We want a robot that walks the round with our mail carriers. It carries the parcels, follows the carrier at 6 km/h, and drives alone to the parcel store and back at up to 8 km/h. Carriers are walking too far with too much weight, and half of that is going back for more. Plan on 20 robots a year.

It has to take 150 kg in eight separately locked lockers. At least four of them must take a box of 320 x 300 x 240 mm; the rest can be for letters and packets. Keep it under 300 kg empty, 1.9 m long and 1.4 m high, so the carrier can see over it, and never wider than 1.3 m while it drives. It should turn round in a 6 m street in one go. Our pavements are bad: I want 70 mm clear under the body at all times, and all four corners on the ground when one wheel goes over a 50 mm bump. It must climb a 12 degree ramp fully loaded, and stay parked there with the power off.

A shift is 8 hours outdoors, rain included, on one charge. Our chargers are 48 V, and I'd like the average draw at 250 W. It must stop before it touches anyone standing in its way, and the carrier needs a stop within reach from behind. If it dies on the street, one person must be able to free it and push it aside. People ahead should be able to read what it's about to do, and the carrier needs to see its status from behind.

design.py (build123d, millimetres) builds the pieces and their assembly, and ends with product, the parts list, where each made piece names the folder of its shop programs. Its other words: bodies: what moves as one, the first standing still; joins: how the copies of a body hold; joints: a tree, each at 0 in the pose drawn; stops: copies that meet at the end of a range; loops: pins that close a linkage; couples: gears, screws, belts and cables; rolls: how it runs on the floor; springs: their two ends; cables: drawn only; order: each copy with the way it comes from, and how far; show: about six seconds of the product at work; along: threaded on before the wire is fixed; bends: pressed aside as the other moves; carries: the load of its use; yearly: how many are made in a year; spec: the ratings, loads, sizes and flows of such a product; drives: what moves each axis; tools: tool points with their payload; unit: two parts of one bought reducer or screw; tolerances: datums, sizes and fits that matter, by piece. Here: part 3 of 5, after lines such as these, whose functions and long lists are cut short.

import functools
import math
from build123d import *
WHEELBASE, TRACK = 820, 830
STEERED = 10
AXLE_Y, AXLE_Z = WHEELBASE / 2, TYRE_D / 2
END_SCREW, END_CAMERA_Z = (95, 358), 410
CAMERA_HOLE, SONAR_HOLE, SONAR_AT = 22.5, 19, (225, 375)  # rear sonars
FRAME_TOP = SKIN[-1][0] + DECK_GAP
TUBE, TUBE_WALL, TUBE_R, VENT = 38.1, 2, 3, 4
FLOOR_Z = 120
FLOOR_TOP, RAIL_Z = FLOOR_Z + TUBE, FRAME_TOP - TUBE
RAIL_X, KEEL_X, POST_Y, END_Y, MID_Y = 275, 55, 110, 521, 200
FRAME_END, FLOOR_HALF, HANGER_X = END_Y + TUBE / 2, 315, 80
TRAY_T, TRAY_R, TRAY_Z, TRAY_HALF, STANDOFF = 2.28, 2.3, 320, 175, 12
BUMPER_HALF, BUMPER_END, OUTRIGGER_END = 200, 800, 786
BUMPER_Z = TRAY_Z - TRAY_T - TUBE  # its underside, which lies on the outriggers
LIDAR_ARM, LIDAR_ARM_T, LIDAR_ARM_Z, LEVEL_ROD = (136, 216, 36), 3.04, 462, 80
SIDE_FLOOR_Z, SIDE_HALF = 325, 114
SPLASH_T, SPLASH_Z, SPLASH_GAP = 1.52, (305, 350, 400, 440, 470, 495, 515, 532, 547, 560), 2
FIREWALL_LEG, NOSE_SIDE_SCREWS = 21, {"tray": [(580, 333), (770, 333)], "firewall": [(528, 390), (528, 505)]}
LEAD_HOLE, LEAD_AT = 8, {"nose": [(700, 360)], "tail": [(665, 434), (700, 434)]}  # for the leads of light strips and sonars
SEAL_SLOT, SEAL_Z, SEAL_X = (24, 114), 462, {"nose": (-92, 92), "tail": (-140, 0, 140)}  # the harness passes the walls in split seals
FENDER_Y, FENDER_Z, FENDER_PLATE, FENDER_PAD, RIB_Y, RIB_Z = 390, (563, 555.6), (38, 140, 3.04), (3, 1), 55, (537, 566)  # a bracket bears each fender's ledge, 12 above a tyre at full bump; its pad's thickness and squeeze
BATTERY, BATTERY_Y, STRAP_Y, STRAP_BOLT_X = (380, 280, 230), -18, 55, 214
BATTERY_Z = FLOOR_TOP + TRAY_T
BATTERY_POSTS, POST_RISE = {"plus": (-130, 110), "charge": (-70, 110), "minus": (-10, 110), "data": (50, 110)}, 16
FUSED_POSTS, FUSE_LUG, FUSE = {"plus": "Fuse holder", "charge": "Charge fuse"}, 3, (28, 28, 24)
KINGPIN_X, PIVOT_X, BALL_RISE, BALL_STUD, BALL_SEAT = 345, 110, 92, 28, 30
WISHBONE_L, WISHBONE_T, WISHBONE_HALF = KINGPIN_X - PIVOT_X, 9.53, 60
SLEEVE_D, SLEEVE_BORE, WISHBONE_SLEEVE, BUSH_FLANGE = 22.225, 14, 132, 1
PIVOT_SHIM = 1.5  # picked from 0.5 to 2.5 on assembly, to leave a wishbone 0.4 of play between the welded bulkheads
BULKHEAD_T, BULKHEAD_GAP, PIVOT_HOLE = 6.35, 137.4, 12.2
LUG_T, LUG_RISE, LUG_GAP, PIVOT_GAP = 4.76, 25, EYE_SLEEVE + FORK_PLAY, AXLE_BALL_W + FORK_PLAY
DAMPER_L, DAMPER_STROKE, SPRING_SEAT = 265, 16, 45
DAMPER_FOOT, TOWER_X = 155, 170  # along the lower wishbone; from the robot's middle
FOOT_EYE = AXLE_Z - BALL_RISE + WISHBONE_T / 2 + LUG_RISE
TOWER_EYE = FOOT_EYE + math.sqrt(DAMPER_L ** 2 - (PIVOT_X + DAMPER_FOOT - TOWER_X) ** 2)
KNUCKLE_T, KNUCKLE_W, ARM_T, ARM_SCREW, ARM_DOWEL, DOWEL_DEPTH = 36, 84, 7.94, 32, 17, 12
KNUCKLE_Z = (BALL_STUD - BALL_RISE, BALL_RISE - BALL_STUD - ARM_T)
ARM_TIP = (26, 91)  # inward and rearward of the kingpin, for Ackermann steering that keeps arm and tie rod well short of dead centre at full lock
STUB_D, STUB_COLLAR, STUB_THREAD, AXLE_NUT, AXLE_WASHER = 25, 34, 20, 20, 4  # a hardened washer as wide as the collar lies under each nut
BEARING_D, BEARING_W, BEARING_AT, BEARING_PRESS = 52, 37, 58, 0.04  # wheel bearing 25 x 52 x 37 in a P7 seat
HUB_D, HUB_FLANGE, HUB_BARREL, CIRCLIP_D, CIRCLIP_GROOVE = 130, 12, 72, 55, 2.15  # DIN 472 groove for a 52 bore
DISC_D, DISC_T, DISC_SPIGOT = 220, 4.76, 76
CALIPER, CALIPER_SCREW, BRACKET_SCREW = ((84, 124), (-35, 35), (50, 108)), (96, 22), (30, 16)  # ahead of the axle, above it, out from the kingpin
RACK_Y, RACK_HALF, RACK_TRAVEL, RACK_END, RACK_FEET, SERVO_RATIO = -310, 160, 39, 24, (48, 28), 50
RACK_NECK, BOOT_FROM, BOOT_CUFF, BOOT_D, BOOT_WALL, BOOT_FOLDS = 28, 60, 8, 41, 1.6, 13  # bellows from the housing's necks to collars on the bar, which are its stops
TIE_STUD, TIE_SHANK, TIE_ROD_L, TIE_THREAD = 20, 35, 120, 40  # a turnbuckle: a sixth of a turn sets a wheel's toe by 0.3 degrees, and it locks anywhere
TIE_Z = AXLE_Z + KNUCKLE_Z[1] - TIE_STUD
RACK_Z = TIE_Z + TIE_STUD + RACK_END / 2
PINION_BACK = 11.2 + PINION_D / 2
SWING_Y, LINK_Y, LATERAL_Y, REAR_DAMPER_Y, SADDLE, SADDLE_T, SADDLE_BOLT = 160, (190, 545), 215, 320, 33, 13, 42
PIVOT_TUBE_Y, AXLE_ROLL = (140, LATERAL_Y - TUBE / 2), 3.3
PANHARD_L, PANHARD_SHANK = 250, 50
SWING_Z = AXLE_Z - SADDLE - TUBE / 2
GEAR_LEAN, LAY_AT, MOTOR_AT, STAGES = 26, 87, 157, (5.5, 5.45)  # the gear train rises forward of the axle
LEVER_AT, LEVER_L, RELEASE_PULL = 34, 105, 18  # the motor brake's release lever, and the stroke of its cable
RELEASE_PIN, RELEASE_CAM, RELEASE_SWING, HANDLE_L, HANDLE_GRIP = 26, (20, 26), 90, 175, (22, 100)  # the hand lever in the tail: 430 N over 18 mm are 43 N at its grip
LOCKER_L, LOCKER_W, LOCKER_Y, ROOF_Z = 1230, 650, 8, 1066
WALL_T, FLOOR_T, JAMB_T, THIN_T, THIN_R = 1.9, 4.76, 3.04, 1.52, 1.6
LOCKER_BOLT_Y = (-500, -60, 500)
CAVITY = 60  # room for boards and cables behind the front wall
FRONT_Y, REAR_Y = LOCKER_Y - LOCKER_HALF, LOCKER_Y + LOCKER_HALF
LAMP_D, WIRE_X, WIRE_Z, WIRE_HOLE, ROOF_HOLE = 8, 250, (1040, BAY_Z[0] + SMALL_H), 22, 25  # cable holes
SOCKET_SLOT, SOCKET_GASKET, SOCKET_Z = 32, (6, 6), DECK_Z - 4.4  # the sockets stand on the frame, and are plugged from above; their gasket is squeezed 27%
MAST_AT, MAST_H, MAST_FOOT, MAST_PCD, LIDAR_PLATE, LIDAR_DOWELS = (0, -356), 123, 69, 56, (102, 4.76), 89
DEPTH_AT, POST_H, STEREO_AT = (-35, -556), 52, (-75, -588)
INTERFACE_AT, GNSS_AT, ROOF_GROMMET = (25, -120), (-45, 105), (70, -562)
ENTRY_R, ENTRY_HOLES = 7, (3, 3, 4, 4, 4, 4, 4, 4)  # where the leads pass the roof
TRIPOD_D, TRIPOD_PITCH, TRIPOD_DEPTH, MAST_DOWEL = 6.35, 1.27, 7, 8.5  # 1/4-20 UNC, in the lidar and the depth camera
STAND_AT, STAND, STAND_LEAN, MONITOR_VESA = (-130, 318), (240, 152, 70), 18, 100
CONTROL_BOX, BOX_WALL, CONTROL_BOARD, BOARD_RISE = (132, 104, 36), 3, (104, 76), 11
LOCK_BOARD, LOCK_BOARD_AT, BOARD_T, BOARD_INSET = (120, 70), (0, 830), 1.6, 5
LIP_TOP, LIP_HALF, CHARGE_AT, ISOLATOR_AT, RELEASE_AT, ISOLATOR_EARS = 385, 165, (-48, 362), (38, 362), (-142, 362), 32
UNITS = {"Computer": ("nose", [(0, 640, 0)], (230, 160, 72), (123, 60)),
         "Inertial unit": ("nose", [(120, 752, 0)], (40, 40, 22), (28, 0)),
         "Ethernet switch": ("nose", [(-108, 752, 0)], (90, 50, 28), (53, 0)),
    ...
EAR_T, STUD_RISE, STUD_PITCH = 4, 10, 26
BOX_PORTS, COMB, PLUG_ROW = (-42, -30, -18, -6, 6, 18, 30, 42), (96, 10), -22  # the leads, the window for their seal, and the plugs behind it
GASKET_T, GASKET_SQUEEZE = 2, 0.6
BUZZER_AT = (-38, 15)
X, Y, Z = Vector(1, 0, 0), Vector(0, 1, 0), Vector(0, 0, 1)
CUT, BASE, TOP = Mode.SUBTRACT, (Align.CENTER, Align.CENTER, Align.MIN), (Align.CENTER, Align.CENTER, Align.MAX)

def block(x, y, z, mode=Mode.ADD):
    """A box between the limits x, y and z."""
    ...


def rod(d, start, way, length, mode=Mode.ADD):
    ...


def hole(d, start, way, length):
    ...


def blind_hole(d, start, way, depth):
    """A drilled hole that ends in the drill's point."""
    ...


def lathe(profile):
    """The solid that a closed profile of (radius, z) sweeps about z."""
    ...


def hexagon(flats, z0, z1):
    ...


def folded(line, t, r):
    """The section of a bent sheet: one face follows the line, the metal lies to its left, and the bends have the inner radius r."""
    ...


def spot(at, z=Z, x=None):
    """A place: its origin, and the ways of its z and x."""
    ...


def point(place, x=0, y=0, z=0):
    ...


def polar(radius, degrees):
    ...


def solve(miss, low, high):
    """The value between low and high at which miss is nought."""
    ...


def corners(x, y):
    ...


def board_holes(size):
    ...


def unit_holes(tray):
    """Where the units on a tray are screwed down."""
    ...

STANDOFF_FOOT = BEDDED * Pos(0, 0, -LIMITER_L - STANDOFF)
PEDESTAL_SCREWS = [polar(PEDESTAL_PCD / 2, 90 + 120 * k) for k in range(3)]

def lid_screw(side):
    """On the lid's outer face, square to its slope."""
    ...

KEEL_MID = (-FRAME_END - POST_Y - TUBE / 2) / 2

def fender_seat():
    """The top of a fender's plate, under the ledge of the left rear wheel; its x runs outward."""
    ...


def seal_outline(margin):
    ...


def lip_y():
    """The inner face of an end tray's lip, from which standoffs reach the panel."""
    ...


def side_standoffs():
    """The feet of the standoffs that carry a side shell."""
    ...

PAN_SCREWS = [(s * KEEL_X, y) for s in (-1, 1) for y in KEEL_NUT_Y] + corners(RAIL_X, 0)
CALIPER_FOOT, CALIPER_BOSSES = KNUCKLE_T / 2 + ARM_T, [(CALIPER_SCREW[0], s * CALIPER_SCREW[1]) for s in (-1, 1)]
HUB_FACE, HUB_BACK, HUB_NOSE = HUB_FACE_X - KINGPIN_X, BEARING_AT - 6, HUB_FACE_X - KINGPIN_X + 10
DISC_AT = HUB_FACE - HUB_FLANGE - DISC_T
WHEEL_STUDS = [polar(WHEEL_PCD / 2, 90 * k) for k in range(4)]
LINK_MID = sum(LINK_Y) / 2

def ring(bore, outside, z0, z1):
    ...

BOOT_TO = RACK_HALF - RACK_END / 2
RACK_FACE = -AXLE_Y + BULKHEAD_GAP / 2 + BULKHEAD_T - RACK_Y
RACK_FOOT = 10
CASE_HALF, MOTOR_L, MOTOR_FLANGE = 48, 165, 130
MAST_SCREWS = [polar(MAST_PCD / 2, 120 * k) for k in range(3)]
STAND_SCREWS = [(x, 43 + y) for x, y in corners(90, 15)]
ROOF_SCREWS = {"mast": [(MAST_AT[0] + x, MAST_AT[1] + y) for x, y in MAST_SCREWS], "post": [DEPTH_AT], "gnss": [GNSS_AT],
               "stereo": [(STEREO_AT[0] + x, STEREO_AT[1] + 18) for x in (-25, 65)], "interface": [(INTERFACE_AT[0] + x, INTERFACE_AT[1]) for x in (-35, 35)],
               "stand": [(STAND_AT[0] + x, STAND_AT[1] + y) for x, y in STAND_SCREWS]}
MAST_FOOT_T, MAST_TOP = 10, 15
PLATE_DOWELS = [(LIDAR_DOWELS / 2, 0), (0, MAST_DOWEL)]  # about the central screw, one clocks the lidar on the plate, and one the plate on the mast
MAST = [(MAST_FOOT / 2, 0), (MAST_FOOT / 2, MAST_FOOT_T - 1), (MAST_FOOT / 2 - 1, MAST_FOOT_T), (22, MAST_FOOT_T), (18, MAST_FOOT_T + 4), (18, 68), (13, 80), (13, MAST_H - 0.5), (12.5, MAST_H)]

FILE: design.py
def make_lidar_mast():
    with BuildPart() as mast:
        add(lathe([(0, 0), *MAST, (0, MAST_H)]))
        Cylinder(6.5, MAST_H - MAST_TOP, align=BASE, mode=CUT)
        Cylinder(3.3, MAST_H, align=BASE, mode=CUT)
        with Locations(*MAST_SCREWS):
            Cylinder(2.5, MAST_FOOT_T, align=BASE, mode=CUT)  # M5
        blind_hole(4, (0, MAST_DOWEL, MAST_H), -Z, 7)  # H7
    return mast.part


def make_lidar_plate():
    with BuildPart() as plate:
        with BuildSketch():
            Circle(LIDAR_PLATE[0] / 2)
            Circle(3.3, mode=CUT)
            with Locations(*PLATE_DOWELS):
                Circle(2, mode=CUT)  # H7
        extrude(amount=LIDAR_PLATE[1])
    return plate.part


def make_roof_lidar():
    with BuildPart() as lidar:
        add(lathe([(0, 0), (51.5, 0), (51.5, 20), (47, 20), (47, 56), (51.5, 56), (51.5, 68), (47, 72), (0, 72)]))
        rod(12, (0, 48, 10), Y, 14)  # cable outlet
        hole(TRIPOD_D, (0, 0, 0), Z, TRIPOD_DEPTH)
        for x, y in corners(LIDAR_DOWELS / 2, 0):
            hole(4.05, (x, y, 0), Z, 6)
    return lidar.part


def make_lidar_window():
    return ring(94, 101, 20, 56)


STUD_TOP = POST_H + TRIPOD_DEPTH - 0.5
CAMERA_POST = [(11, 0), (11, 5), (8, 8), (8, POST_H), (2.3, POST_H), (2.3, POST_H + 2), (TRIPOD_D / 2, POST_H + 2), (TRIPOD_D / 2, STUD_TOP - 0.8), (2.3, STUD_TOP)]


def make_camera_post():
    with BuildPart() as post:
        add(lathe([(0, 0), *CAMERA_POST, (0, STUD_TOP)]))
        hole(5, (0, 0, 0), Z, 12)  # M5
        blind_hole(4.2, (0, 0, 0), Z, 16)
    return post.part


def camera_bar(length, height, depth, lenses):
    """A stereo camera that stands on z = 0 and looks to -y."""
    with BuildPart() as camera:
        with BuildSketch(Plane.XZ):
            with Locations((0, height / 2)):
                RectangleRounded(length, height, height / 2 - 3)
        extrude(amount=depth / 2, both=True)
        for x in lenses:
            hole(height / 2, (x, -depth / 2, height / 2), Y, 2)
    return camera.part


def make_depth_camera():
    with BuildPart() as camera:
        add(camera_bar(124, 29, 26, (-47, -11, 18, 47)))
        hole(TRIPOD_D, (0, 0, 0), Z, TRIPOD_DEPTH)
    return camera.part


def make_stereo_camera():
    with BuildPart() as camera:
        add(camera_bar(175, 40, 33, (-60, 60)))
        for x, y in ROOF_SCREWS["stereo"]:
            rod(14, (x - STEREO_AT[0], y - STEREO_AT[1], 0), Z, 12)
            hole(5, (x - STEREO_AT[0], y - STEREO_AT[1], 0), Z, 10)
    return camera.part


def make_lidar_interface():
    with BuildPart() as box:
        Box(100, 86, 30, align=BASE)
        fillet(box.edges().filter_by(Axis.Z), 6)
        for x, _ in ROOF_SCREWS["interface"]:
            hole(5, (x - INTERFACE_AT[0], 0, 0), Z, 10)
    return box.part


def make_satellite_antenna():
    with BuildPart() as antenna:
        add(lathe([(2.5, 0), (28, 0), (28, 26), (22, 34), (0, 37), (0, 10), (2.5, 10)]))
    return antenna.part


def stand_face():
    """The middle of the stand's leaning plate, on its front; z points forward."""
    up = Vector(0, *polar(1, 90 + STAND_LEAN))
    return spot(up * (STAND[1] / 2), X.cross(up), X)


def make_monitor_stand():
    top = point(stand_face(), y=STAND[1] / 2)
    brim = point(stand_face(), y=STAND[1] / 2, z=-26)
    with BuildPart() as stand:
        extrude(Plane.YZ * folded([(brim.Y, brim.Z), (top.Y, top.Z), (0, 0), (STAND[2], 0)], WALL_T, 2), amount=STAND[0] / 2, both=True)
        for x, y in STAND_SCREWS:
            hole(5.5, (x, y, 0), Z, WALL_T)
        for x, y in corners(MONITOR_VESA / 2, MONITOR_VESA / 2):  # VESA 100
            hole(4.5, point(stand_face(), x, y), -stand_face().z_axis.direction, WALL_T)
    return stand.part


def make_monitor():
    with BuildPart() as monitor:
        Box(STAND[0] - 4, STAND[1] - 14, 18, align=BASE)
        block((10 - STAND[0] / 2, STAND[0] / 2 - 10), (15 - STAND[1] / 2, STAND[1] / 2 - 15), (17, 18), CUT)
        with Locations(*corners(MONITOR_VESA / 2, MONITOR_VESA / 2)):
            Cylinder(2, 10, align=BASE, mode=CUT)
    return monitor.part


def make_tag_antenna():
    with BuildPart() as antenna:
        add(lathe([(0, 0), (44, 0), (44, 3), (55, 4), (55, 9), (50, 13), (0, 15)]))
    return antenna.part


def make_laptop():
    with BuildPart() as laptop:
        block((-150, 150), (0, 200), (0, 16))
        fillet(laptop.edges().filter_by(Axis.Z), 8)
        block((-135, 135), (20, 120), (15, 16), CUT)  # keyboard well
        with Locations(Location((0, 5, 10), (135, 0, 0))):
            Box(296, 196, 7, align=(Align.CENTER, Align.MIN, Align.CENTER))
    return laptop.part


# ================================================================ Sensors in the body

def make_nose_lidar():
    with BuildPart() as lidar:
        add(lathe([(0, 0), (66, 0), (66, 20), (63, 22), (63, 44), (66, 46), (66, 54), (62, 57), (0, 57)]))
        with Locations(*PEDESTAL_SCREWS):
            Cylinder(2.5, 10, align=BASE, mode=CUT)
    return lidar.part


def make_body_camera():
    with BuildPart() as camera:
        add(lathe([(0, -32), (CAMERA_HOLE / 2 - 0.15, -32), (CAMERA_HOLE / 2 - 0.15, 0), (21, 0), (21, 4), (17, 11), (11, 14), (10, 11), (6, 15), (0, 16.5)]))
    return camera.part


def make_sonar():
    with BuildPart() as sonar:
        add(lathe([(0, -20), (SONAR_HOLE / 2 - 0.15, -20), (SONAR_HOLE / 2 - 0.15, 0), (12, 0), (11, 2), (0, 2)]))
    return sonar.part


# ================================================================ Electrics

def eared(name, ribs=0):
    """A sealed unit on z = 0 with fixing ears and, if it runs warm, cooling ribs."""
    _, _, (length, width, height), ears = UNITS[name]
    with BuildPart() as unit:
        Box(length, width, height, align=BASE)
        fillet(unit.edges().filter_by(Axis.Z), min(width / 2 - 1, 26 if name == "Contactor" else 4))
        for k in range(ribs):
            y = (k - (ribs - 1) / 2) * (width - 12) / ribs
            block((-length / 2, length / 2), (y - 3, y + 3), (height - 8, height), CUT)
        Box(2 * ears[0] + 12, 2 * ears[1] + 18, EAR_T, align=BASE)
        with Locations(*corners(*ears)):
            Cylinder(2.25, EAR_T, align=BASE, mode=CUT)
    return unit.part


def make_contactor():
    with BuildPart() as unit:
        add(eared("Contactor"))
        for s in (-1, 1):
            rod(12, (s * STUD_PITCH / 2, 0, UNITS["Contactor"][2][2]), Z, STUD_RISE)
    return unit.part


def make_terminal_fuse():
    """Its lug is screwed straight on a battery post."""
    width, length, height = FUSE
    with BuildPart() as fuse:
        block((-10, 10), (-10, 12), (0, FUSE_LUG))
        block((-width / 2, width / 2), (12, 12 + length), (0.2 - POST_RISE, height))
        hole(8.4, (0, 0, 0), Z, FUSE_LUG)
    return fuse.part


def make_fuse_boot():
    """Pushed over a fuse's lug, screw and post, down to the battery's top."""
    top = FUSE_LUG + 8
    with BuildPart() as boot:
        block((-FUSE[0] / 2, FUSE[0] / 2), (-13, 12), (-POST_RISE, top + 3))
        fillet(boot.edges().filter_by(Axis.Z).group_by(Axis.Y)[0], 3)
        block((-9.8, 9.8), (-10, 12), (-POST_RISE, top), CUT)
    return boot.part


def terminal_boot(d, rise):
    """Stretched over a stud whose top lies on z = 0; it also grips the cable that leaves it."""
    r, bore = d / 2, d / 2 - 0.35
    with BuildPart() as boot:
        add(lathe([(bore, -rise), (r + 2, -rise), (r + 2, 0.5), (HEAVY / 2 + 1.5, 2), (HEAVY / 2, 2), (HEAVY / 2, 0), (bore, 0)]))
    return boot.part


def make_battery():
    with BuildPart() as battery:
        Box(*BATTERY, align=BASE)
        fillet(battery.edges(), 5)
        for name, (x, y) in BATTERY_POSTS.items():
            rod(20, (x, y, BATTERY[2]), Z, POST_RISE)
            if name in FUSED_POSTS:
                hole(8, (x, y, BATTERY[2] + POST_RISE), -Z, 14)
        for s in (-1, 1):  # handles
            block((s * 50, s * 170), (-8 - BATTERY_Y, 8 - BATTERY_Y), (BATTERY[2], BATTERY[2] + 36))
            block((s * 60, s * 160), (-8 - BATTERY_Y, 8 - BATTERY_Y), (BATTERY[2], BATTERY[2] + 26), CUT)
    return battery.part


BOX_POSTS = corners(CONTROL_BOX[0] / 2 - 6, CONTROL_BOX[1] / 2 - 6)


def make_control_box():
    """Sealed by a gasket under its lid, a rubber comb round its leads and a membrane over the buzzer; its walls are varnished, and so is the board."""
    length, width, height = CONTROL_BOX
    with BuildPart() as box:
        add(eared("Control box"))
        block((BOX_WALL - length / 2, length / 2 - BOX_WALL), (BOX_WALL - width / 2, width / 2 - BOX_WALL), (BOX_WALL, height), CUT)
        for posts, top in ((BOX_POSTS, height), (board_holes(CONTROL_BOARD), BOARD_RISE)):
            for x, y in posts:
                rod(9, (x, y, 0), Z, top)
                hole(2.4, (x, y, top), -Z, 9)
        block((-COMB[0] / 2, COMB[0] / 2), (-width / 2, BOX_WALL - width / 2), (height - COMB[1], height), CUT)
    return box.part


def make_cable_comb():
    """Drawn about the top of the wall that it slides into. It is split, so that leads go in with their plugs on."""
    half, depth = COMB[0] / 2, COMB[1]
    with BuildPart() as comb:
        block((-half - 2, half + 2), (-2, BOX_WALL + 2), (-depth - 2, 0))
        block((-half - 2, half + 2), (0, BOX_WALL), (-depth - 2, 0), CUT)
        block((-half - 0.1, half + 0.1), (0, BOX_WALL), (-depth, 0))
        for x in BOX_PORTS:
            hole(4, (x, -2, -depth / 2), Y, BOX_WALL + 4)
    return comb.part


def make_control_gasket():
    length, width, _ = CONTROL_BOX
    with BuildPart() as gasket:
        with BuildSketch():
            RectangleRounded(length, width, 4)
            RectangleRounded(length - 18, width - 18, 10, mode=CUT)
            with Locations(*BOX_POSTS):
                Circle(1.7, mode=CUT)
        extrude(amount=GASKET_T)
    return gasket.part

def make_control_lid():
    with BuildPart() as lid:
        with BuildSketch():
            RectangleRounded(*CONTROL_BOX[:2], 4)
            with Locations(*BOX_POSTS):
                Circle(1.7, mode=CUT)
            with Locations(BUZZER_AT):
                with GridLocations(6, 6, 3, 3):
                    Circle(2, mode=CUT)
        extrude(amount=BOX_WALL)
    return lid.part


def make_buzzer_vent():
    with BuildPart() as membrane:
        Cylinder(13, 0.5, align=BASE)
    return membrane.part


def board(size):
    with BuildPart() as blank:
        with BuildSketch():
            Rectangle(*size)
            with Locations(*board_holes(size)):
                Circle(1.6, mode=CUT)
        extrude(amount=BOARD_T)
    return blank.part


def make_control_board():
    return board(CONTROL_BOARD)


def make_lock_board():
    return board(LOCK_BOARD)


def panel_socket(d, height):
    """Its collar seats on z = 0, and an M22 x 1.5 barrel goes through the panel."""
    with BuildPart() as socket:
        add(lathe([(0, -28), (9, -28), (9, -16), (11, -16), (11, 0), (d / 2, 0), (d / 2, height - 2), (d / 2 - 2, height), (0, height)]))
    return socket.part


def make_isolator_body():
    with BuildPart() as body:
        Box(44, 44, 36, align=TOP)
        Box(2 * ISOLATOR_EARS + 12, 16, 8, align=TOP)
        Cylinder(11, 22, align=BASE)
        add(lathe([(0, 4), (7, 4), (7, 10), (5.05, 10), (5.05, 22), (0, 22)]), mode=CUT)
        with Locations(*corners(ISOLATOR_EARS, 0)):
            Cylinder(2, 8, align=TOP, mode=CUT)
    return body.part


def make_isolator_key():
    with BuildPart() as key:
        add(lathe([(0, 4.05), (6.9, 4.05), (6.9, 9.95), (5, 9.95), (5, 22.2), (0, 22.2)]))
        block((-3, 3), (-10, 10), (22.2, 26))
    return key.part


RELEASE_FLAT = ((-9, 9), (-9, -7), (-36, -18))  # keys the contacts on the tail


def make_release_body():
    """Seats on z = 0 like a socket. Its fork and the lever in it pass the tail panel's hole."""
    width, side = RELEASE_CAM
    with BuildPart() as body:
        add(lathe([(4.6, -36), (9, -36), (9, -16), (11, -16), (11, 0), (17, 0), (17, RELEASE_PIN + 7), (15, RELEASE_PIN + 9), (4.6, RELEASE_PIN + 9)]))
        block((-width / 2 - 0.1, width / 2 + 0.1), (-17, 17), (RELEASE_PIN - side / 2 - 0.05, RELEASE_PIN + 9), CUT)
        hole(8.06, (-17, 0, RELEASE_PIN), X, 34)
        block(*RELEASE_FLAT, CUT)
    return body.part


def make_release_lever():
    """Drawn about its pin, the handle toward -y. The carrier's key unlocks it; it winds both cables on its round corner, and rests past centre on a flat at each end."""
    width, side = RELEASE_CAM
    with BuildPart() as cam:
        Box(width, side, side)
        fillet(cam.edges().filter_by(Axis.X).group_by(Axis.Z)[0].sort_by(Axis.Y)[-1], side / 2)
        rod(8, (-16, 0, 0), X, 32)
        hole(12, (0, -side / 2, 0), Y, 17)
        block((-1, 1), (-4, 4), (side / 2 - 4, side / 2), CUT)  # keyway
    return cam.part


def make_release_handle():
    """Its thread runs from z = 0 into the lever. A hand closes round the grip, which stands 30 to 100 clear of the tail's slope."""
    r, grip = HANDLE_GRIP[0] / 2, HANDLE_L - HANDLE_GRIP[1]
    with BuildPart() as handle:
        add(lathe([(0, -14), (5, -14), (6, -13), (6, 0), (7, 0), (7, grip), (r, grip + 4), (r, HANDLE_L - 4), (r - 4, HANDLE_L), (0, HANDLE_L)]))
    return handle.part


def make_release_contacts():
    """Clipped on the release's tail; they are shut only while the lever is parked."""
    with BuildPart() as contacts:
        block((-13, 13), (-28, 12), (-36, -18))
        hole(18, (0, 0, -36), Z, 18)
        block(*RELEASE_FLAT)
    return contacts.part


def grommet(d, t, lead=0):
    """For a hole d in a sheet t, whose face lies on z = 0; the lip that is pushed through has a lead-in. A sealing one has a skin that grips its lead."""
    r, bore = d / 2, max(d / 2 - 3, SIGNAL / 2)
    with BuildPart() as part:
        add(lathe([(bore, -t - 3), (r - 0.5, -t - 3), (r + 1.3, -t - 1), (r + 1.3, -t), (r, -t), (r, 0), (r + 2, 0), (r + 2, 3), (bore, 3)]))
        if lead:
            add(ring(lead, d, -t, 0))
    return part.part


def make_harness_seal():
    """For a slot in a wall whose face lies on z = 0. Its lips close round the leads; they are drawn open"""
    with BuildPart() as seal:
        for margin, z, t in ((2, 0, 3), (0, -SPLASH_T, SPLASH_T), (1, -SPLASH_T - 2, 2)):
            extrude(Plane.XY.offset(z) * seal_outline(margin), amount=t)
        extrude(seal_outline(-7), amount=4, both=True, mode=CUT)
    return seal.part


def entry_hole(slot):
    return polar(ENTRY_R, 360 * slot / len(ENTRY_HOLES))


def make_cable_entry():
    with BuildPart() as entry:
        add(grommet(ROOF_HOLE, WALL_T))
        rod(ROOF_HOLE - 4, (0, 0, 3), -Z, 3)
        for slot, d in enumerate(ENTRY_HOLES):
            hole(d, (*entry_hole(slot), 3), -Z, 3)
    return entry.part


# ================================================================ Emergency stop button, as sold

EMERGENCY_STOP_D = 22  # threaded body in the hole
EMERGENCY_STOP_COLLAR = 29.5  # collar diameter
EMERGENCY_STOP_COLLAR_H = 11  # collar height
EMERGENCY_STOP_HEAD = 40  # mushroom head diameter
EMERGENCY_STOP_HEAD_H = 19  # head height
EMERGENCY_STOP_RISE = 39  # head's top above the panel, without a key
EMERGENCY_STOP_TRAVEL = 5  # travel to the latch
EMERGENCY_STOP_KEY_D = 0  # lock barrel in the head, 0 for twist release
EMERGENCY_STOP_PANEL = 2  # panel thickness that it is drawn for
EMERGENCY_STOP_MAX_PANEL = 5  # thickest panel
EMERGENCY_STOP_NUT = 29  # fixing ring diameter
EMERGENCY_STOP_NUT_H = 6  # fixing ring height
EMERGENCY_STOP_DEEP = 47  # depth behind the panel's front, without solder tabs
EMERGENCY_STOP_BLOCK_W = 10  # width of one contact block
EMERGENCY_STOP_BLOCK_L = 38  # length of the contact blocks
EMERGENCY_STOP_BLOCKS = 2  # contact blocks side by side
EMERGENCY_STOP_SCREW = 5.5  # head of a terminal screw, turned from behind (0: solder tabs)
EMERGENCY_STOP_TERM_W = 0  # solder tab's width (0: screw terminals)
EMERGENCY_STOP_TERM_T = 0  # solder tab's thickness
EMERGENCY_STOP_TERM_L = 0  # solder tab's length


def make_emergency_stop_body():
    with BuildPart() as body:
        Cylinder(EMERGENCY_STOP_COLLAR / 2, EMERGENCY_STOP_COLLAR_H, align=(Align.CENTER, Align.CENTER, Align.MIN))
        fillet(body.edges().group_by(Axis.Z)[-1], 1.2)
        Cylinder(EMERGENCY_STOP_D / 2, EMERGENCY_STOP_MAX_PANEL + EMERGENCY_STOP_NUT_H + 2, rotation=(180, 0, 0), align=(Align.CENTER, Align.CENTER, Align.MIN))
        with Locations((0, 0, EMERGENCY_STOP_COLLAR_H)):
            Cylinder(0.41 * EMERGENCY_STOP_D + 0.15, 2 * EMERGENCY_STOP_TRAVEL + 2, mode=Mode.SUBTRACT)  # the head's stem slides here
    return body.part


def make_emergency_stop_head():
    with BuildPart() as head:
        with Locations((0, 0, EMERGENCY_STOP_RISE - EMERGENCY_STOP_HEAD_H / 2)):
            Cylinder(EMERGENCY_STOP_HEAD / 2, EMERGENCY_STOP_HEAD_H)
        fillet(head.edges().group_by(Axis.Z)[-1], 0.5 * EMERGENCY_STOP_HEAD_H)
        fillet(head.edges().group_by(Axis.Z)[0], 1.5)
        with Locations((0, 0, EMERGENCY_STOP_COLLAR_H - 0.8)):
            Cylinder(0.41 * EMERGENCY_STOP_D, EMERGENCY_STOP_RISE - EMERGENCY_STOP_COLLAR_H - 2, align=(Align.CENTER, Align.CENTER, Align.MIN))
        if EMERGENCY_STOP_KEY_D:
            with Locations((0, 0, EMERGENCY_STOP_RISE - 1)):
                Cylinder(EMERGENCY_STOP_KEY_D / 2, 5, align=(Align.CENTER, Align.CENTER, Align.MIN))
            with Locations((0, 0, EMERGENCY_STOP_RISE + 4)):
                Box(2, 0.55 * EMERGENCY_STOP_KEY_D, 6, mode=Mode.SUBTRACT)  # keyway
        else:
            with BuildSketch(Plane.XY.offset(EMERGENCY_STOP_RISE)):  # arrows that show the way to turn
                for a in (0, 120, 240):
                    SlotArc(CenterArc((0, 0), 0.19 * EMERGENCY_STOP_HEAD, a, 60), 0.035 * EMERGENCY_STOP_HEAD)
                    with Locations(Location((0.19 * EMERGENCY_STOP_HEAD * math.cos(math.radians(a)), 0.19 * EMERGENCY_STOP_HEAD * math.sin(math.radians(a)), 0), (0, 0, a + 30))):
                        RegularPolygon(0.07 * EMERGENCY_STOP_HEAD, 3)
            extrude(amount=-0.7, mode=Mode.SUBTRACT)
    return head.part


def make_emergency_stop_nut():
    with BuildPart() as nut:
        with Locations((0, 0, -EMERGENCY_STOP_PANEL - EMERGENCY_STOP_NUT_H / 2)):
            Cylinder(EMERGENCY_STOP_NUT / 2, EMERGENCY_STOP_NUT_H)
            with PolarLocations(EMERGENCY_STOP_NUT / 2, 12):
                Cylinder(0.05 * EMERGENCY_STOP_NUT, EMERGENCY_STOP_NUT_H, mode=Mode.SUBTRACT)
            Cylinder(EMERGENCY_STOP_D / 2, EMERGENCY_STOP_NUT_H, mode=Mode.SUBTRACT)
    return nut.part


def make_emergency_stop_contacts():
    top = -EMERGENCY_STOP_MAX_PANEL - EMERGENCY_STOP_NUT_H - 2
    with BuildPart() as contacts:
        with Locations((0, 0, top - 3)):
            Box(EMERGENCY_STOP_COLLAR, EMERGENCY_STOP_COLLAR, 6)  # coupling on the body's end
        fillet(contacts.edges().filter_by(Axis.Z), 2)
        with Locations((0, 0, (top - 6 - EMERGENCY_STOP_DEEP) / 2)):
            with GridLocations(EMERGENCY_STOP_BLOCK_W, 0, EMERGENCY_STOP_BLOCKS, 1):
                Box(EMERGENCY_STOP_BLOCK_W - 0.3, EMERGENCY_STOP_BLOCK_L, EMERGENCY_STOP_DEEP + top - 6)
        if EMERGENCY_STOP_SCREW:
            with GridLocations(EMERGENCY_STOP_BLOCK_W, EMERGENCY_STOP_BLOCK_L, EMERGENCY_STOP_BLOCKS, 2):
                with Locations((0, 0, 8 - EMERGENCY_STOP_DEEP)):
                    Box(4.5, 12, 4.5, mode=Mode.SUBTRACT)  # the wire goes in at the block's end
            with GridLocations(EMERGENCY_STOP_BLOCK_W, EMERGENCY_STOP_BLOCK_L - 10, EMERGENCY_STOP_BLOCKS, 2):
                with Locations((0, 0, -EMERGENCY_STOP_DEEP)):
                    Cylinder(EMERGENCY_STOP_SCREW / 2 + 0.5, 6, mode=Mode.SUBTRACT)
                with Locations((0, 0, 2.2 - EMERGENCY_STOP_DEEP)):
                    Cylinder(EMERGENCY_STOP_SCREW / 2, 2.4)  # terminal screw, sunk
                with Locations((0, 0, 1 - EMERGENCY_STOP_DEEP)):
                    Box(EMERGENCY_STOP_SCREW, 1, 1.6, mode=Mode.SUBTRACT)
        else:
            with Locations((0, 0, -EMERGENCY_STOP_DEEP - EMERGENCY_STOP_TERM_L / 2)):
                with GridLocations(EMERGENCY_STOP_BLOCK_W, EMERGENCY_STOP_BLOCK_L - 1.6 * EMERGENCY_STOP_TERM_W, EMERGENCY_STOP_BLOCKS, 2):
                    Box(EMERGENCY_STOP_TERM_W, EMERGENCY_STOP_TERM_T, EMERGENCY_STOP_TERM_L)
    return contacts.part


# ================================================================ Standard parts: a screw's head bears on z = 0, nuts stand on it

FLATS = {5: 8, 8: 13, 10: 16, 12: 18, 20: 30, 22: 27}
SHOULDERS = {6: (5, 5, 4.5), 12: (10, 9, 9)}  # ISO 7379: thread, head radius and height


def screw(d, length, head, key, shoulder=None):
    """head: its outline above z = 0. shoulder: diameter and length of a ground shank."""
    shank = [(d / 2, -shoulder[1]), (shoulder[0] / 2 - 0.015, -shoulder[1]), (shoulder[0] / 2 - 0.015, 0)] if shoulder else [(d / 2, 0)]
    with BuildPart() as part:
        add(lathe([(0, -length), (d / 2 - 0.1 * d, -length), (d / 2, 0.1 * d - length), *shank, *head, (0, head[-1][1])]))
        add(hexagon(key, 0.45 * head[-1][1], head[-1][1]), mode=CUT)
    return part.part


def cap_screw(d, length):
    r, key = {8: (6.5, 6), 10: (8, 8), 12: (9, 10)}[d]
    return screw(d, length, [(r, 0), (r, 0.9 * d), (r - 0.1 * d, d)], key)


def button_screw(d, length):
    r = {3: 2.85, 4: 3.8, 5: 4.75, 6: 5.25}[d]
    return screw(d, length, [(r, 0), (r, 0.08 * d), (0.8 * r, 0.33 * d), (0.45 * r, 0.55 * d)], {3: 2, 4: 2.5, 5: 3, 6: 4}[d])


def make_panel_screw():
    return screw(5, 16, [(5.9, 0), (5.9, 0.9), (4.5, 1), (3.7, 2), (2.2, 2.75)], 3)


def make_tripod_screw():
    return screw(TRIPOD_D, 25.4, [(4.75, 0), (4.75, 5.7), (4.1, 6.35)], 4.76)


def tapping_screw(d, length):
    r = 0.95 * d
    with BuildPart() as part:
        add(lathe([(0, -length), (0.1 * d, -length), (d / 2, 0.8 * d - length), (d / 2, 0), (r, 0), (r, 0.45 * d), (0.65 * r, 0.8 * d), (0, 0.8 * d)]))
        with Locations((0, 0, 0.8 * d)):
            Box(d, 0.2 * d, 0.8 * d, mode=CUT)
            Box(0.2 * d, d, 0.8 * d, mode=CUT)
    return part.part


def shoulder_screw(d, length):
    size, r, high = SHOULDERS[d]
    return screw(size, length + d + 3, [(r, 0), (r, high - 0.6), (r - 0.6, high)], d / 2, (d, length))


def nut(d, height, collar=0, flats=None):
    with BuildPart() as part:
        add(hexagon(flats or FLATS[d], 0, height))
        if collar:  # nylon insert
            rod(0.92 * FLATS[d], (0, 0, height), Z, collar)
        hole(d, (0, 0, 0), Z, height + collar)
    return part.part


def flanged(bore, outside, length, flange, thick):
    """A bush or rivet nut whose flange stands on z = 0."""
    with BuildPart() as part:
        add(lathe([(bore / 2, thick - length), (outside / 2 - 0.3, thick - length), (outside / 2, thick - length + 0.6), (outside / 2, 0), (flange / 2, 0), (flange / 2, thick), (bore / 2, thick)]))
    return part.part


def pin(d, z0, z1):
    with BuildPart() as part:
        add(lathe([(0, z0), (0.4 * d, z0), (d / 2, z0 + 0.1 * d), (d / 2, z1 - 0.1 * d), (0.4 * d, z1), (0, z1)]))
    return part.part


def make_wheel_stud():
    with BuildPart() as stud:
        add(lathe([(0, -4 - DISC_T), (9, -4 - DISC_T), (9, -DISC_T), (6.29, -DISC_T), (6.29, HUB_FLANGE - 1), (6, HUB_FLANGE - 0.5), (6, HUB_FLANGE + 29), (5, HUB_FLANGE + 30), (0, HUB_FLANGE + 30)]))
    return stud.part


def make_circlip():
    with BuildPart() as clip:
        add(ring(46, CIRCLIP_D, -2, 0))
        block((20, 30), (-4, 4), (-2, 0), CUT)
    return clip.part


# ================================================================ Where each copy lies, what holds it, and the order of assembly

PLACES, BODIES, JOINS, JOINTS, LOOPS, STOPS, SPRINGS, BENDS = {}, {"frame": []}, [], [], [], [], [], []
SIDES = {1: "left", -1: "right"}
HALF_TURN, FLIP = Rot(0, 0, 180), Rot(180, 0, 0)


def put(piece, at=Location(), body="frame", **joins):
    """Lists a copy with its body and its joins, and gives its name."""
    PLACES.setdefault(piece, []).append(at)
    copy = f"{piece}-{len(PLACES[piece])}"
    BODIES.setdefault(body, []).append(copy)
    JOINS.extend([copy, other, kind] for kind, others in joins.items() for other in listed(others))
    return copy


def listed(copies):
    return [copies] if isinstance(copies, str) else list(copies)


def place_of(copy):
    piece, number = copy.rsplit("-", 1)
    return PLACES[piece][int(number) - 1]


def step(copies, way=None, travel=60):
    return {"put": listed(copies)} if way is None else {"put": listed(copies), "from": list(way), "travel": travel}


def route(copies, *moves):
    """A step with several straight moves, from the copy's place outward."""
    return {"put": listed(copies), "path": [list(move) for move in moves]}


def fit(piece, places, body="frame", travel=40, sense=1, **joins):
    """Steps for copies that each go in along their own z, as screws, nuts and bushes do."""
    return [step(put(piece, at, body, **joins), at.z_axis.direction * sense, travel) for at in places]


def group(name, steps, way, travel, *more):
    return [{"group": name, "steps": steps}, route("@" + name, way * travel, *more) if more else step("@" + name, way, travel)]


def joint(name, kind, on, moves, at, axis, span=None, **words):
    JOINTS.append({"name": name, "type": kind, "on": on, "moves": moves, "at": list(at), "axis": list(axis), **({"range": span} if span else {}), **words})


def along_x(x, y, z):
    return spot((x, y, z), X, Y)


def along_y(x, y, z):
    return spot((x, y, z), Y, -X)


def facing(y):
    """An upright sheet across the robot, its own z pointing forward."""
    return spot((0, y, 0), -Y, X)


def turn(side):
    return Location() if side > 0 else HALF_TURN


def rivet_nuts(places, sheet, travel=15):
    """Their small heads sink into the sheet as they are set, and are drawn flush"""
    return fit("Rivet nut M4", places, travel=travel, crimp=sheet)


def lugs(eye, axis, rise, body, base):
    """A pair of damper lugs that stand on base."""
    return [put("Damper lug", spot(eye - rise * LUG_RISE + axis * (s * (LUG_GAP + LUG_T) / 2), axis, rise.cross(axis)), body, weld=base) for s in (-1, 1)]


def pivot(at, axis):
    """A wishbone turns on a shoulder screw through both bulkheads."""
    grip = BULKHEAD_GAP + 2 * BULKHEAD_T
    return fit("Shoulder screw 12x150", [spot(at + axis * grip / 2, axis)], travel=grip + 18) + fit("Lock nut M10", [spot(at - axis * grip / 2, -axis)], travel=18)


def fork_bolt(at, axis, body, d=10, length=45, gap=LUG_GAP, beyond=3):
    """A plain bolt pinches a ball's sleeve between two lugs, so that friction carries the load: M10 at 45 N m holds 6 kN, M12 at 80 N m 9 kN."""
    grip = gap + 2 * LUG_T
    return fit(f"Screw M{d}x{length}", [spot(at + axis * grip / 2, axis)], body, length + beyond) + fit(f"Lock nut M{d}", [spot(at - axis * grip / 2, -axis)], body, length - grip + 3)


# ---- Frame: MIG welded in a jig, then powder coated
FRONT_AXLE = Vector(0, -AXLE_Y, AXLE_Z)
REAR_FOOT = SWING_Z + TUBE / 2 + LUG_RISE
REAR_TOP = RAIL_Z - LUG_RISE
REAR_TOP_Y = REAR_DAMPER_Y - math.sqrt(DAMPER_L ** 2 - (REAR_TOP - REAR_FOOT) ** 2)
PANHARD = Vector(HANGER_X, END_Y, BUMPER_Z - TUBE - LUG_RISE), Vector(TUBE / 2 + LUG_RISE - RAIL_X, END_Y, SWING_Z)  # its eyes on the frame and on the swing arm
TRAYS = {"nose": HALF_TURN * Pos(0, 0, TRAY_Z), "tail": Pos(0, 0, TRAY_Z), "left": Pos(0, 0, SIDE_FLOOR_Z), "right": HALF_TURN * Pos(0, 0, SIDE_FLOOR_Z),
         "cavity": facing(FRONT_Y + CAVITY)}


def frame_steps():
    low, high, middle = FLOOR_Z + TUBE / 2, RAIL_Z + TUBE / 2, (FLOOR_TOP + RAIL_Z) / 2
    floor = [put("Floor crossmember", along_x(0, s * POST_Y, low)) for s in (-1, 1)]
    sills = [put("Sill", along_y(s * RAIL_X, 0, low), weld=floor) for s in (-1, 1)]
    keels = [put("Keel rail", along_y(s * KEEL_X, KEEL_MID, low), weld=floor[0]) for s in (-1, 1)]
    posts = {s: [put("Post", Pos(s * RAIL_X, y, middle), weld=member) for y, member in zip((-POST_Y, POST_Y), floor)] for s in SIDES}
    nose_posts = [put("Post", Pos(s * KEEL_X, -END_Y, middle), weld=keel) for s, keel in zip((-1, 1), keels)]
    rails = {s: put("Deck rail", along_y(s * RAIL_X, 0, high), weld=posts[s]) for s in SIDES}
    cross = [put("Deck crossmember", along_x(0, y, high), weld=[*rails.values(), *on]) for y, on in ((-END_Y, nose_posts), (MID_Y, []), (END_Y, []))]
    hangers = [put("Hanger", Pos(s * HANGER_X, END_Y, (BUMPER_Z + RAIL_Z) / 2), weld=cross[2]) for s in (-1, 1)]
    bulkheads = [put("Bulkhead", facing(-AXLE_Y + s * (BULKHEAD_GAP + BULKHEAD_T) / 2), weld=[*keels, *rails.values()]) for s in (-1, 1)]
    steps = [step(floor[0]), step(sills, Y), step(floor[1], Y), step(keels, -Y), step([*posts[1], *posts[-1], *nose_posts], Z), step(rails.values(), Z),
             step(cross, Z), step(hangers, -Z), step(bulkheads, Z, 450)]
    for s in SIDES:
        tower = put("Tower tube", along_y(s * TOWER_X, -AXLE_Y, TOWER_EYE + LUG_RISE + TUBE / 2), weld=bulkheads)
        steps += group(f"{SIDES[s]} tower", [step(tower), *[step(lug, -Z) for lug in lugs(Vector(s * TOWER_X, -AXLE_Y, TOWER_EYE), Y, -Z, "frame", tower)]], Z, 170)
        steps += [step(lug, -Z) for lug in lugs(Vector(s * RAIL_X, REAR_TOP_Y, REAR_TOP), X, -Z, "frame", rails[s])]
    steps.append(step(put("Battery tray", Pos(0, 0, FLOOR_TOP), weld=floor), Y, 320))
    steps += [step(put("Pivot lug", along_x(s * (PIVOT_GAP + LUG_T) / 2, SWING_Y, SWING_Z), weld=floor[1]), Y) for s in SIDES]
    steps += [step(put("Lidar arm", Pos(0, 0, LIDAR_ARM_Z), weld=nose_posts), -Y), step(put("Firewall", HALF_TURN, weld=nose_posts), -Y, 260),
              step(put("Socket plate", Pos(0, 0, SOCKET_Z - TRAY_T), weld=cross[0]), -Y)]
    for s, end, on, root in ((-1, "Nose", nose_posts, FRAME_END), (1, "Tail", hangers, FRAME_END - TUBE)):
        outriggers = [put(f"{end} outrigger", along_y(place_of(upright).position.X, s * (root + OUTRIGGER_END) / 2, BUMPER_Z - TUBE / 2), weld=upright) for upright in on]
        beam = put("Bumper beam", along_x(0, s * (BUMPER_END - TUBE / 2), BUMPER_Z + TUBE / 2), weld=outriggers)
        tray, bracket = put(f"{end} tray", turn(s), weld=[*on, beam]), put(f"{SIDES[s].title()} bracket", turn(s), weld=posts[s])
        walls = [put("Splash wall", turn(s) * facing(s * d * (SIDE_HALF + SPLASH_T / 2)), weld=[upright, bracket]) for d, upright in zip((-1, 1), posts[s])]
        steps += [step(outriggers, Y * s), step(beam, Y * s), step(tray, Y * s), step(bracket, X * s), step(walls, X * s, 220)]
    steps += [step(lug, -Z) for lug in lugs(PANHARD[0], Y, -Z, "frame", outriggers[1])]
    steps.append(step(wall := put("Tail wall", weld=[*hangers, cross[2], "Tail tray-1"]), Z, 280))
    steps += fit("Lid tab", [lid_screw(s) * STANDOFF_FOOT for s in SIDES], weld=wall)
    for s in SIDES:
        for y in (-FENDER_Y, FENDER_Y):
            ribs = [put("Fender rib", Pos(0, y + d * RIB_Y) * turn(s) * facing(0), weld=rails[s]) for d in (-1, 1)]
            steps += [step(ribs, X * s), *fit("Fender plate", [Pos(0, y) * turn(s) * Pos(0, -FENDER_Y) * fender_seat() * Pos(0, 0, -FENDER_PLATE[2])], weld=ribs)]
    for k, plate in enumerate(PLACES["Fender plate"], 1):
        steps += fit("Fender pad", [plate * Pos(0, 0, FENDER_PLATE[2])], glue=f"Fender plate-{k}")
    for k, tab in enumerate(PLACES["Lid tab"], 1):
        steps.append(route(put("Standoff M5x12", tab, press=f"Lid tab-{k}"), tab.z_axis.direction * -20, -X * tab.position.X / 2, Z * 200))
    for sheet, screws in zip(("Nose tray-1", "Firewall-1"), NOSE_SIDE_SCREWS.values()):
        steps += rivet_nuts([spot((s * TRAY_HALF, -y, z), X * s) for s in SIDES for y, z in screws], sheet)
    for s, end in ((-1, "nose"), (1, "tail")):
        steps += fit("Harness seal", [spot((x, s * (FRAME_END + SPLASH_T), SEAL_Z), Y * s, X) for x in SEAL_X[end]], travel=15)
    steps += fit("Grommet 8", [spot((s * (TRAY_HALF + SPLASH_T), y, z), X * s) for s in SIDES for y, z in LEAD_AT["tail"]], travel=15)
    steps += fit("Rivet nut M8", [Pos(x, y, BATTERY_Z) for x, y in corners(STRAP_BOLT_X, STRAP_Y)], crimp="Battery tray-1")
    for s, end in ((-1, "Nose"), (1, "Tail")):
        steps += fit("Standoff M5x12", [turn(s) * spot((d * END_SCREW[0], lip_y(), END_SCREW[1]), Y) for d in (-1, 1)], travel=20, sense=-1, press=f"{end} tray-1")
        steps += fit("Standoff M5x12", [turn(s) * foot for foot in side_standoffs()], travel=20, sense=-1, press=f"{SIDES[s].title()} bracket-1")
        for tray, sheet in ((end.lower(), f"{end} tray-1"), (SIDES[s], f"{SIDES[s].title()} bracket-1")):
            steps += rivet_nuts([TRAYS[tray] * Pos(at) for at in unit_holes(tray)], sheet, 40)
        steps += fit("Rivet nut M8", [Pos(s * RAIL_X, LOCKER_Y + y, FRAME_TOP) for y in LOCKER_BOLT_Y], crimp=rails[s])
    for (x, y), member in zip(PAN_SCREWS, [keels[0]] * 2 + [keels[1]] * 2 + sills):
        steps += fit("Rivet nut M6", [spot((x, y, FLOOR_Z), -Z)], crimp=member)
    return steps


def coil_over(name, foot, top, axis, arm, swing):
    """A damper with its spring between an arm and the frame. swing turns the foot about the arm's pivot; it gives the arm's range. Its eyes turn on their balls, which the forks clamp."""
    up, outer, inner = (top - foot).normalized(), f"{name} damper", f"{name} damper rod"
    low, high = spot(foot, up, axis.cross(up)), spot(top, -up, up.cross(axis))
    body, piston, rubber = put("Damper body", low, outer), put("Damper rod", high, inner), put("Bump rubber", high * Pos(0, 0, SPRING_SEAT + 8), inner)
    balls = [put("Damper ball", low, arm), put("Damper ball", high)]
    spring = put("Coil spring", spot(foot + up * SPRING_SEAT, up), outer)
    joint(f"{name} damper eye", "ball", "frame", inner, top, up, [-6, 6])
    joint(outer, "slide", inner, outer, foot, up, [-DAMPER_STROKE, DAMPER_STROKE])
    LOOPS.append({"type": "ball", "between": [arm, outer], "at": list(foot)})
    SPRINGS.append({"copy": spring, "from": [outer, list(foot + up * SPRING_SEAT)], "to": [inner, list(top - up * SPRING_SEAT)]})
    BENDS.append([rubber, body])
    span = sorted(round(solve(lambda a: (top - swing(a)).length - DAMPER_L + s * DAMPER_STROKE, -12, 12), 2) for s in (-1, 1))
    collar = put("Spring collar", spot(foot + up * SPRING_SEAT, up), outer)
    return [step([body, piston, rubber, *balls]), step(spring, -up, DAMPER_L), step(collar, -up, 80)], span, [body, piston]


def steer_angle(side, rack):
    """A front wheel's angle to the left with the rack so far from its middle."""
    inner, arm = Vector(side * RACK_HALF, RACK_Y), Vector(-side * ARM_TIP[0], ARM_TIP[1])
    kingpin = Vector(side * KINGPIN_X, -AXLE_Y)
    return solve(lambda a: (kingpin + arm.rotate(Axis.Z, a) - inner - X * rack).length - (kingpin + arm - inner).length, -40, 40)


RACK_SHIFT = solve(lambda rack: steer_angle(-1, rack) - STEERED, -30, 0)
WHEEL_ROLL = {"front": -90, "rear": 38}
WHEEL_FRAMES = {}


def kingpin(side):
    return Pos(side * KINGPIN_X, -AXLE_Y, AXLE_Z) * Rot(0, 0, steer_angle(side, RACK_SHIFT))


def front_corner_steps(s):
    side = SIDES[s]
    corner, knuckle_body, wheel = Pos(FRONT_AXLE) * turn(s), f"{side} knuckle", f"{side} front wheel"
    axle = kingpin(s) * spot((0, 0, 0), X * s, Y * s)
    out, hub_at = axle.z_axis.direction, axle * Rot(0, 0, WHEEL_ROLL["front"])
    WHEEL_FRAMES[wheel] = hub_at * Pos(0, 0, TRACK / 2 - KINGPIN_X)
    foot, top = Vector(s * (PIVOT_X + DAMPER_FOOT), -AXLE_Y, FOOT_EYE), Vector(s * TOWER_X, -AXLE_Y, TOWER_EYE)
    arms = {}
    for level, rise in (("lower", -1), ("upper", 1)):
        body, at = f"{side} {level} arm", corner * Pos(PIVOT_X, 0, rise * BALL_RISE)
        plate = put(f"{level.title()} wishbone", at, body)
        tube_ = put("Wishbone sleeve", at * Rot(90, 0, 0), body, weld=plate)
        steps = [step(plate), step(tube_, -X * s)] + ([step(lug, Z) for lug in lugs(foot, Y, Z, body, plate)] if rise < 0 else [])
        steps += fit("Pivot bush", [at * spot((0, d * WISHBONE_SLEEVE / 2, 0), Y * d) for d in (-1, 1)], body, press=tube_)
        ball = spot(point(at, WISHBONE_L), -Z * rise)
        steps.append(step([put("Ball joint housing", ball, body, press=plate), put("Ball joint stud", ball, knuckle_body)], Z * rise, 80))
        arms[level] = group(body, steps, Z * rise, 60), at.position, ball.position
    low_pivot, high_pivot = arms["lower"][1], arms["upper"][1]
    damper, span, stop = coil_over(f"{side} front", foot, top, Y, f"{side} lower arm", lambda a: low_pivot + (foot - low_pivot).rotate(Axis.Y, -s * a))
    joint(f"{side} front suspension", "hinge", "frame", f"{side} lower arm", low_pivot, -Y * s, span)
    joint(f"{side} upper pivot", "hinge", "frame", f"{side} upper arm", high_pivot, -Y * s, span)
    joint(f"{side} kingpin", "ball", f"{side} lower arm", knuckle_body, arms["lower"][2], Z, {"tilt": [-8, 8], "lean": [-8, 8], "turn": [-45, 25]})
    LOOPS.append({"type": "ball", "between": [f"{side} upper arm", knuckle_body], "at": list(arms["upper"][2])})
    joint(wheel, "hinge", knuckle_body, wheel, axle.position, out * s)
    STOPS.extend({"joint": f"{side} front suspension", "at": end, "between": stop} for end in span)

    knuckle, hub = put("Knuckle", kingpin(s) * along_x(0, 0, 0), knuckle_body), put("Hub", hub_at, wheel)
    ahead, arm_seat = kingpin(s) * spot((0, 0, 0), X * s, -Y), kingpin(s) * Pos(0, 0, KNUCKLE_Z[1])
    bolts = [ahead * Pos(BRACKET_SCREW[0], d * BRACKET_SCREW[1]) for d in (-1, 1)]
    stub = put("Stub axle", axle, knuckle_body, press=knuckle)
    bearing = [put("Wheel bearing inner", axle * Pos(0, 0, BEARING_AT), knuckle_body, press=stub), put("Wheel bearing outer", axle * Pos(0, 0, BEARING_AT), wheel, press=hub)]
    hub_steps = [step(hub), step(put("Front disc", hub_at * Pos(0, 0, DISC_AT), wheel), -out),
                 *fit("Wheel stud", [hub_at * Pos(x, y, HUB_FACE - HUB_FLANGE) for x, y in WHEEL_STUDS], wheel, 90, -1, press=hub), step(bearing, -out),
                 *fit("Circlip", [axle * Pos(0, 0, BEARING_AT)], wheel, 20, -1)]
    axle_nut = lambda seat: fit("Axle washer", [seat], knuckle_body) + fit("Axle nut", [seat * Pos(0, 0, AXLE_WASHER)], knuckle_body)
    steps = [step(knuckle), step(stub, out), *axle_nut(axle * Pos(0, 0, -KNUCKLE_T / 2) * FLIP),
             *fit("Caliper bracket", [ahead * Pos(0, 0, KNUCKLE_T / 2)], knuckle_body, 110), *fit("Screw M8x55", [at * Pos(0, 0, CALIPER_FOOT) for at in bolts], knuckle_body, 70),
             *fit("Lock nut M8", [at * Pos(0, 0, -KNUCKLE_T / 2) * FLIP for at in bolts], knuckle_body),
             *group(f"{side} hub", hub_steps, out, 80), *axle_nut(axle * Pos(0, 0, BEARING_AT + BEARING_W)),
             step(put("Caliper", ahead, knuckle_body), ahead.x_axis.direction), *fit("Screw M8x20", [ahead * Pos(x, y, KNUCKLE_T / 2) * FLIP for x, y in CALIPER_BOSSES], knuckle_body),
             *fit("Dowel 8x20", [arm_seat * Pos(0, d * ARM_DOWEL, ARM_T - 20) for d in (-1, 1)], knuckle_body, press=knuckle),
             step(put("Steering arm", arm_seat * Pos(0, 0, ARM_T / 2) * Rot(0, 90 - 90 * s, 0), knuckle_body), Z),
             *fit("Screw M8x20", [arm_seat * Pos(0, d * ARM_SCREW, ARM_T) for d in (-1, 1)], knuckle_body),
             *arms["lower"][0], *arms["upper"][0], *group(f"{side} front coil-over", damper, (top - foot).normalized(), 200),
             *fork_bolt(foot, -Y, f"{side} lower arm")]
    shims = [step(put("Pivot shim", spot(at + Y * d * (BULKHEAD_GAP / 2 - PIVOT_SHIM), Y * d)), X * s) for at in (low_pivot, high_pivot) for d in (-1, 1)]
    return [*group(f"{side} corner", steps, X * s, 420), *shims, *pivot(low_pivot, -Y), *pivot(high_pivot, Y), *fork_bolt(top, Y, "frame", beyond=110)]


def steering_steps():
    gear = Pos(0, RACK_Y, RACK_Z)
    column = gear * Pos(0, PINION_BACK)
    parts = [put("Rack housing", gear), put("Rack bar", gear * Pos(RACK_SHIFT, 0), "rack"), put("Steering pinion", column, "pinion"), put("Steering reducer", column),
             put("Servo stator", column), put("Servo rotor", column, "servo rotor"), put("Steering sensor", column)]
    for s, side in SIDES.items():
        seat = gear * spot((s * BOOT_FROM, 0, 0), X * s)
        boot = put(f"{side.title()} rack boot", seat)
        clips = [put("Boot clip", seat, clamp=boot), put("Boot clip", gear * spot((s * BOOT_TO + RACK_SHIFT, 0, 0), -X * s), "rack")]
        BENDS.extend([boot, other] for other in (parts[1], clips[1], f"Left-hand rod stud-{1 + (s < 0)}"))  # its outer cuff goes with the bar
        parts += [boot, *clips]
    joint("steering", "slide", "frame", "rack", gear.position, X, [-RACK_TRAVEL - RACK_SHIFT, RACK_TRAVEL - RACK_SHIFT])
    joint("steering pinion", "hinge", "frame", "pinion", column.position, Z)
    joint("servo rotor", "hinge", "frame", "servo rotor", column.position, Z)
    steps = [route(parts, Y * 110, Z * 320), *[route(put("Screw M8x30", gear * spot((x, RACK_FACE + RACK_FOOT, z), Y)), Y * 75, Z * 350) for x, z in corners(*RACK_FEET)],
             *fit("Lock nut M8", [gear * spot((x, RACK_FACE - BULKHEAD_T, z), -Y) for x, z in corners(*RACK_FEET)])]
    for s, side in SIDES.items():
        inner, outer = Vector(s * RACK_HALF + RACK_SHIFT, RACK_Y, TIE_Z), point(kingpin(s), -s * ARM_TIP[0], ARM_TIP[1], TIE_Z - AXLE_Z)
        way, body = (outer - inner).normalized(), f"{side} tie rod"
        tie = [step(put("Tie rod", spot((inner + outer) / 2 + way * TIE_ROD_L / 2, way), body))]
        for ball, toward, carrier, hand, jam in ((inner, way, "rack", "Left-hand", "Left-hand nut"), (outer, -way, f"{side} knuckle", "Tie", "Thin nut M10")):
            tie += fit(jam, [spot(ball + toward * TIE_SHANK, toward)], body, sense=-1)
            tie.append(step([put(f"{hand} rod end", spot(ball, Z, toward), body), put(f"{hand} rod stud", Pos(ball), carrier)], -toward, 30))
        joint(body, "ball", "rack", body, inner, way, [-16, 16])
        LOOPS.append({"type": "ball", "between": [body, f"{side} knuckle"], "at": list(outer)})
        steps += group(body, tie, -Z, 45, Y * 120, X * s * 400) + [route(put("Lock nut M12", Pos(outer + Z * (TIE_STUD + ARM_T)), f"{side} knuckle"), Z * 18, Y * 70, Z * 60, X * s * 300)]
    return steps


TRANSAXLE = spot((0, AXLE_Y, AXLE_Z), X, (0, *polar(1, 180 - GEAR_LEAN)))
MOTOR = TRANSAXLE * Pos(MOTOR_AT, 0)
BRAKE = spot(point(MOTOR, z=-CASE_HALF), -X, -Y)


SWING = Vector(0, SWING_Y, SWING_Z)


def swung(at, pitch):
    """Where a point of the swing arm goes as the arm pitches, and the Panhard rod turns it a little."""
    moved = lambda p, yaw: SWING + (p - SWING).rotate(Axis.X, pitch).rotate(Axis.Z, yaw)
    return moved(at, solve(lambda yaw: (moved(PANHARD[1], yaw) - PANHARD[0]).length - (PANHARD[1] - PANHARD[0]).length, -5, 5))

def rear_axle_steps():
    """The swing arm hangs on one ball joint and a Panhard rod, so that both wheels stay down on twisted ground."""
    arm, ends = "swing arm", []
    links = {s: put("Trailing link", along_y(s * RAIL_X, LINK_MID, SWING_Z), arm) for s in SIDES}
    lateral = put("Lateral tube", along_x(0, LATERAL_Y, SWING_Z), arm, weld=links.values())
    nose = put("Pivot tube", along_y(0, sum(PIVOT_TUBE_Y) / 2, SWING_Z), arm, weld=lateral)
    tube_ = put("Link sleeve", along_x(*SWING), arm, weld=nose)
    steps = [step(lateral), *[step(links[s], X * s) for s in SIDES], step(nose, -Y), step(tube_, X), *[step(lug, X) for lug in lugs(PANHARD[1], Y, X, arm, links[-1])]]
    dampers, after = [], fork_bolt(SWING, X, "frame", 12, 80, PIVOT_GAP)
    for s, side in SIDES.items():
        foot, top = Vector(s * RAIL_X, REAR_DAMPER_Y, REAR_FOOT), Vector(s * RAIL_X, REAR_TOP_Y, REAR_TOP)
        steps += [step(lug, Z) for lug in lugs(foot, X, Z, arm, links[s])]
        steps += fit("Bolt sleeve", [Pos(s * RAIL_X, AXLE_Y + y, SWING_Z - TUBE / 2) for y, _ in corners(SADDLE_BOLT, 0)], arm, 50, weld=links[s])
        damper, span, stop = coil_over(f"{side} rear", foot, top, X, arm, lambda a: swung(foot, a))
        ends.append([(angle, stop) for angle in span])
        dampers += group(f"{side} rear coil-over", damper, Z, 60) + fork_bolt(foot, X * s, arm)
        after += fork_bolt(top, X * s, "frame")
    ends = [min(pair, key=lambda end: abs(end[0])) for pair in zip(*ends)]  # the damper that gets there first
    joint("rear suspension", "ball", "frame", arm, SWING, X, {"turn": [angle for angle, _ in ends], "tilt": [-AXLE_ROLL, AXLE_ROLL], "lean": [-1, 1]})
    STOPS.extend({"joint": "rear suspension.turn", "at": angle, "between": stop} for angle, stop in ends)
    steps.append(step([put("Axle ball housing", along_x(*SWING), arm, press=tube_), put("Axle ball", Pos(SWING) * Rot(0, 0, 90))], X))
    unit = [put("Transaxle case", TRANSAXLE, arm), put("Differential", TRANSAXLE, "differential"), put("Lay gear", TRANSAXLE * Pos(LAY_AT, 0), "lay gear"),
            put("Motor stator", MOTOR, arm), put("Motor rotor", MOTOR, "motor rotor"), put("Motor encoder", MOTOR, arm), put("Brake body", BRAKE, arm), put("Brake disc", BRAKE, "motor rotor"),
            put("Brake lever", BRAKE * Pos(0, 0, LEVER_AT), "brake lever")]
    for name, at in (("differential", 0), ("lay gear", LAY_AT), ("motor rotor", MOTOR_AT)):
        joint(name, "hinge", arm, name, point(TRANSAXLE, at), X)
    joint("brake lever", "hinge", arm, "brake lever", point(BRAKE, z=LEVER_AT), Y, [0, math.degrees(RELEASE_PULL / LEVER_L)])
    for s, side in SIDES.items():
        wheel, axle = f"{side} rear wheel", spot(TRANSAXLE.position, X * s, Y * s) * Rot(0, 0, WHEEL_ROLL["rear"])
        WHEEL_FRAMES[wheel] = axle * Pos(0, 0, TRACK / 2)
        unit += [put("Half shaft", axle, wheel), put("Axle bearing", axle, arm)]
        joint(wheel, "hinge", arm, wheel, WHEEL_FRAMES[wheel].position, X)
    bolts = [Vector(x, AXLE_Y + y, SWING_Z) for x, y in corners(RAIL_X, SADDLE_BOLT)]
    steps += [step(unit, Z, 150), *fit("Screw M8x65", [Pos(at + Z * (TUBE / 2 + SADDLE_T)) for at in bolts], arm, 80),
              *fit("Lock nut M8", [spot(at - Z * TUBE / 2, -Z) for at in bolts], arm), *dampers]
    return group("rear axle", steps, -Z, 450) + after + panhard_steps(arm)


def panhard_steps(arm):
    body, way = "panhard rod", (PANHARD[1] - PANHARD[0]).normalized()
    steps, after = [step(put("Panhard rod", spot((PANHARD[0] + PANHARD[1]) / 2 + way * PANHARD_L / 2, way), body))], []
    for ball, toward, carrier in ((PANHARD[0], way, "frame"), (PANHARD[1], -way, arm)):
        at = spot(ball, toward, Y.cross(toward))
        steps += fit("Thin nut M12", [at * Pos(0, 0, PANHARD_SHANK)], body, sense=-1)
        steps.append(step([put("Panhard end", at, body), put("Panhard ball", at, carrier)], -toward, 30))
        after += fork_bolt(ball, Y, carrier)
    joint(body, "ball", "frame", body, PANHARD[0], way, [-8, 8])
    LOOPS.append({"type": "ball", "between": [body, arm], "at": list(PANHARD[1])})
    return group(body, steps, -Z, 80) + after


INBOARD = [-X * 230, Z * 300]  # from the left bay, between the posts and up through the deck
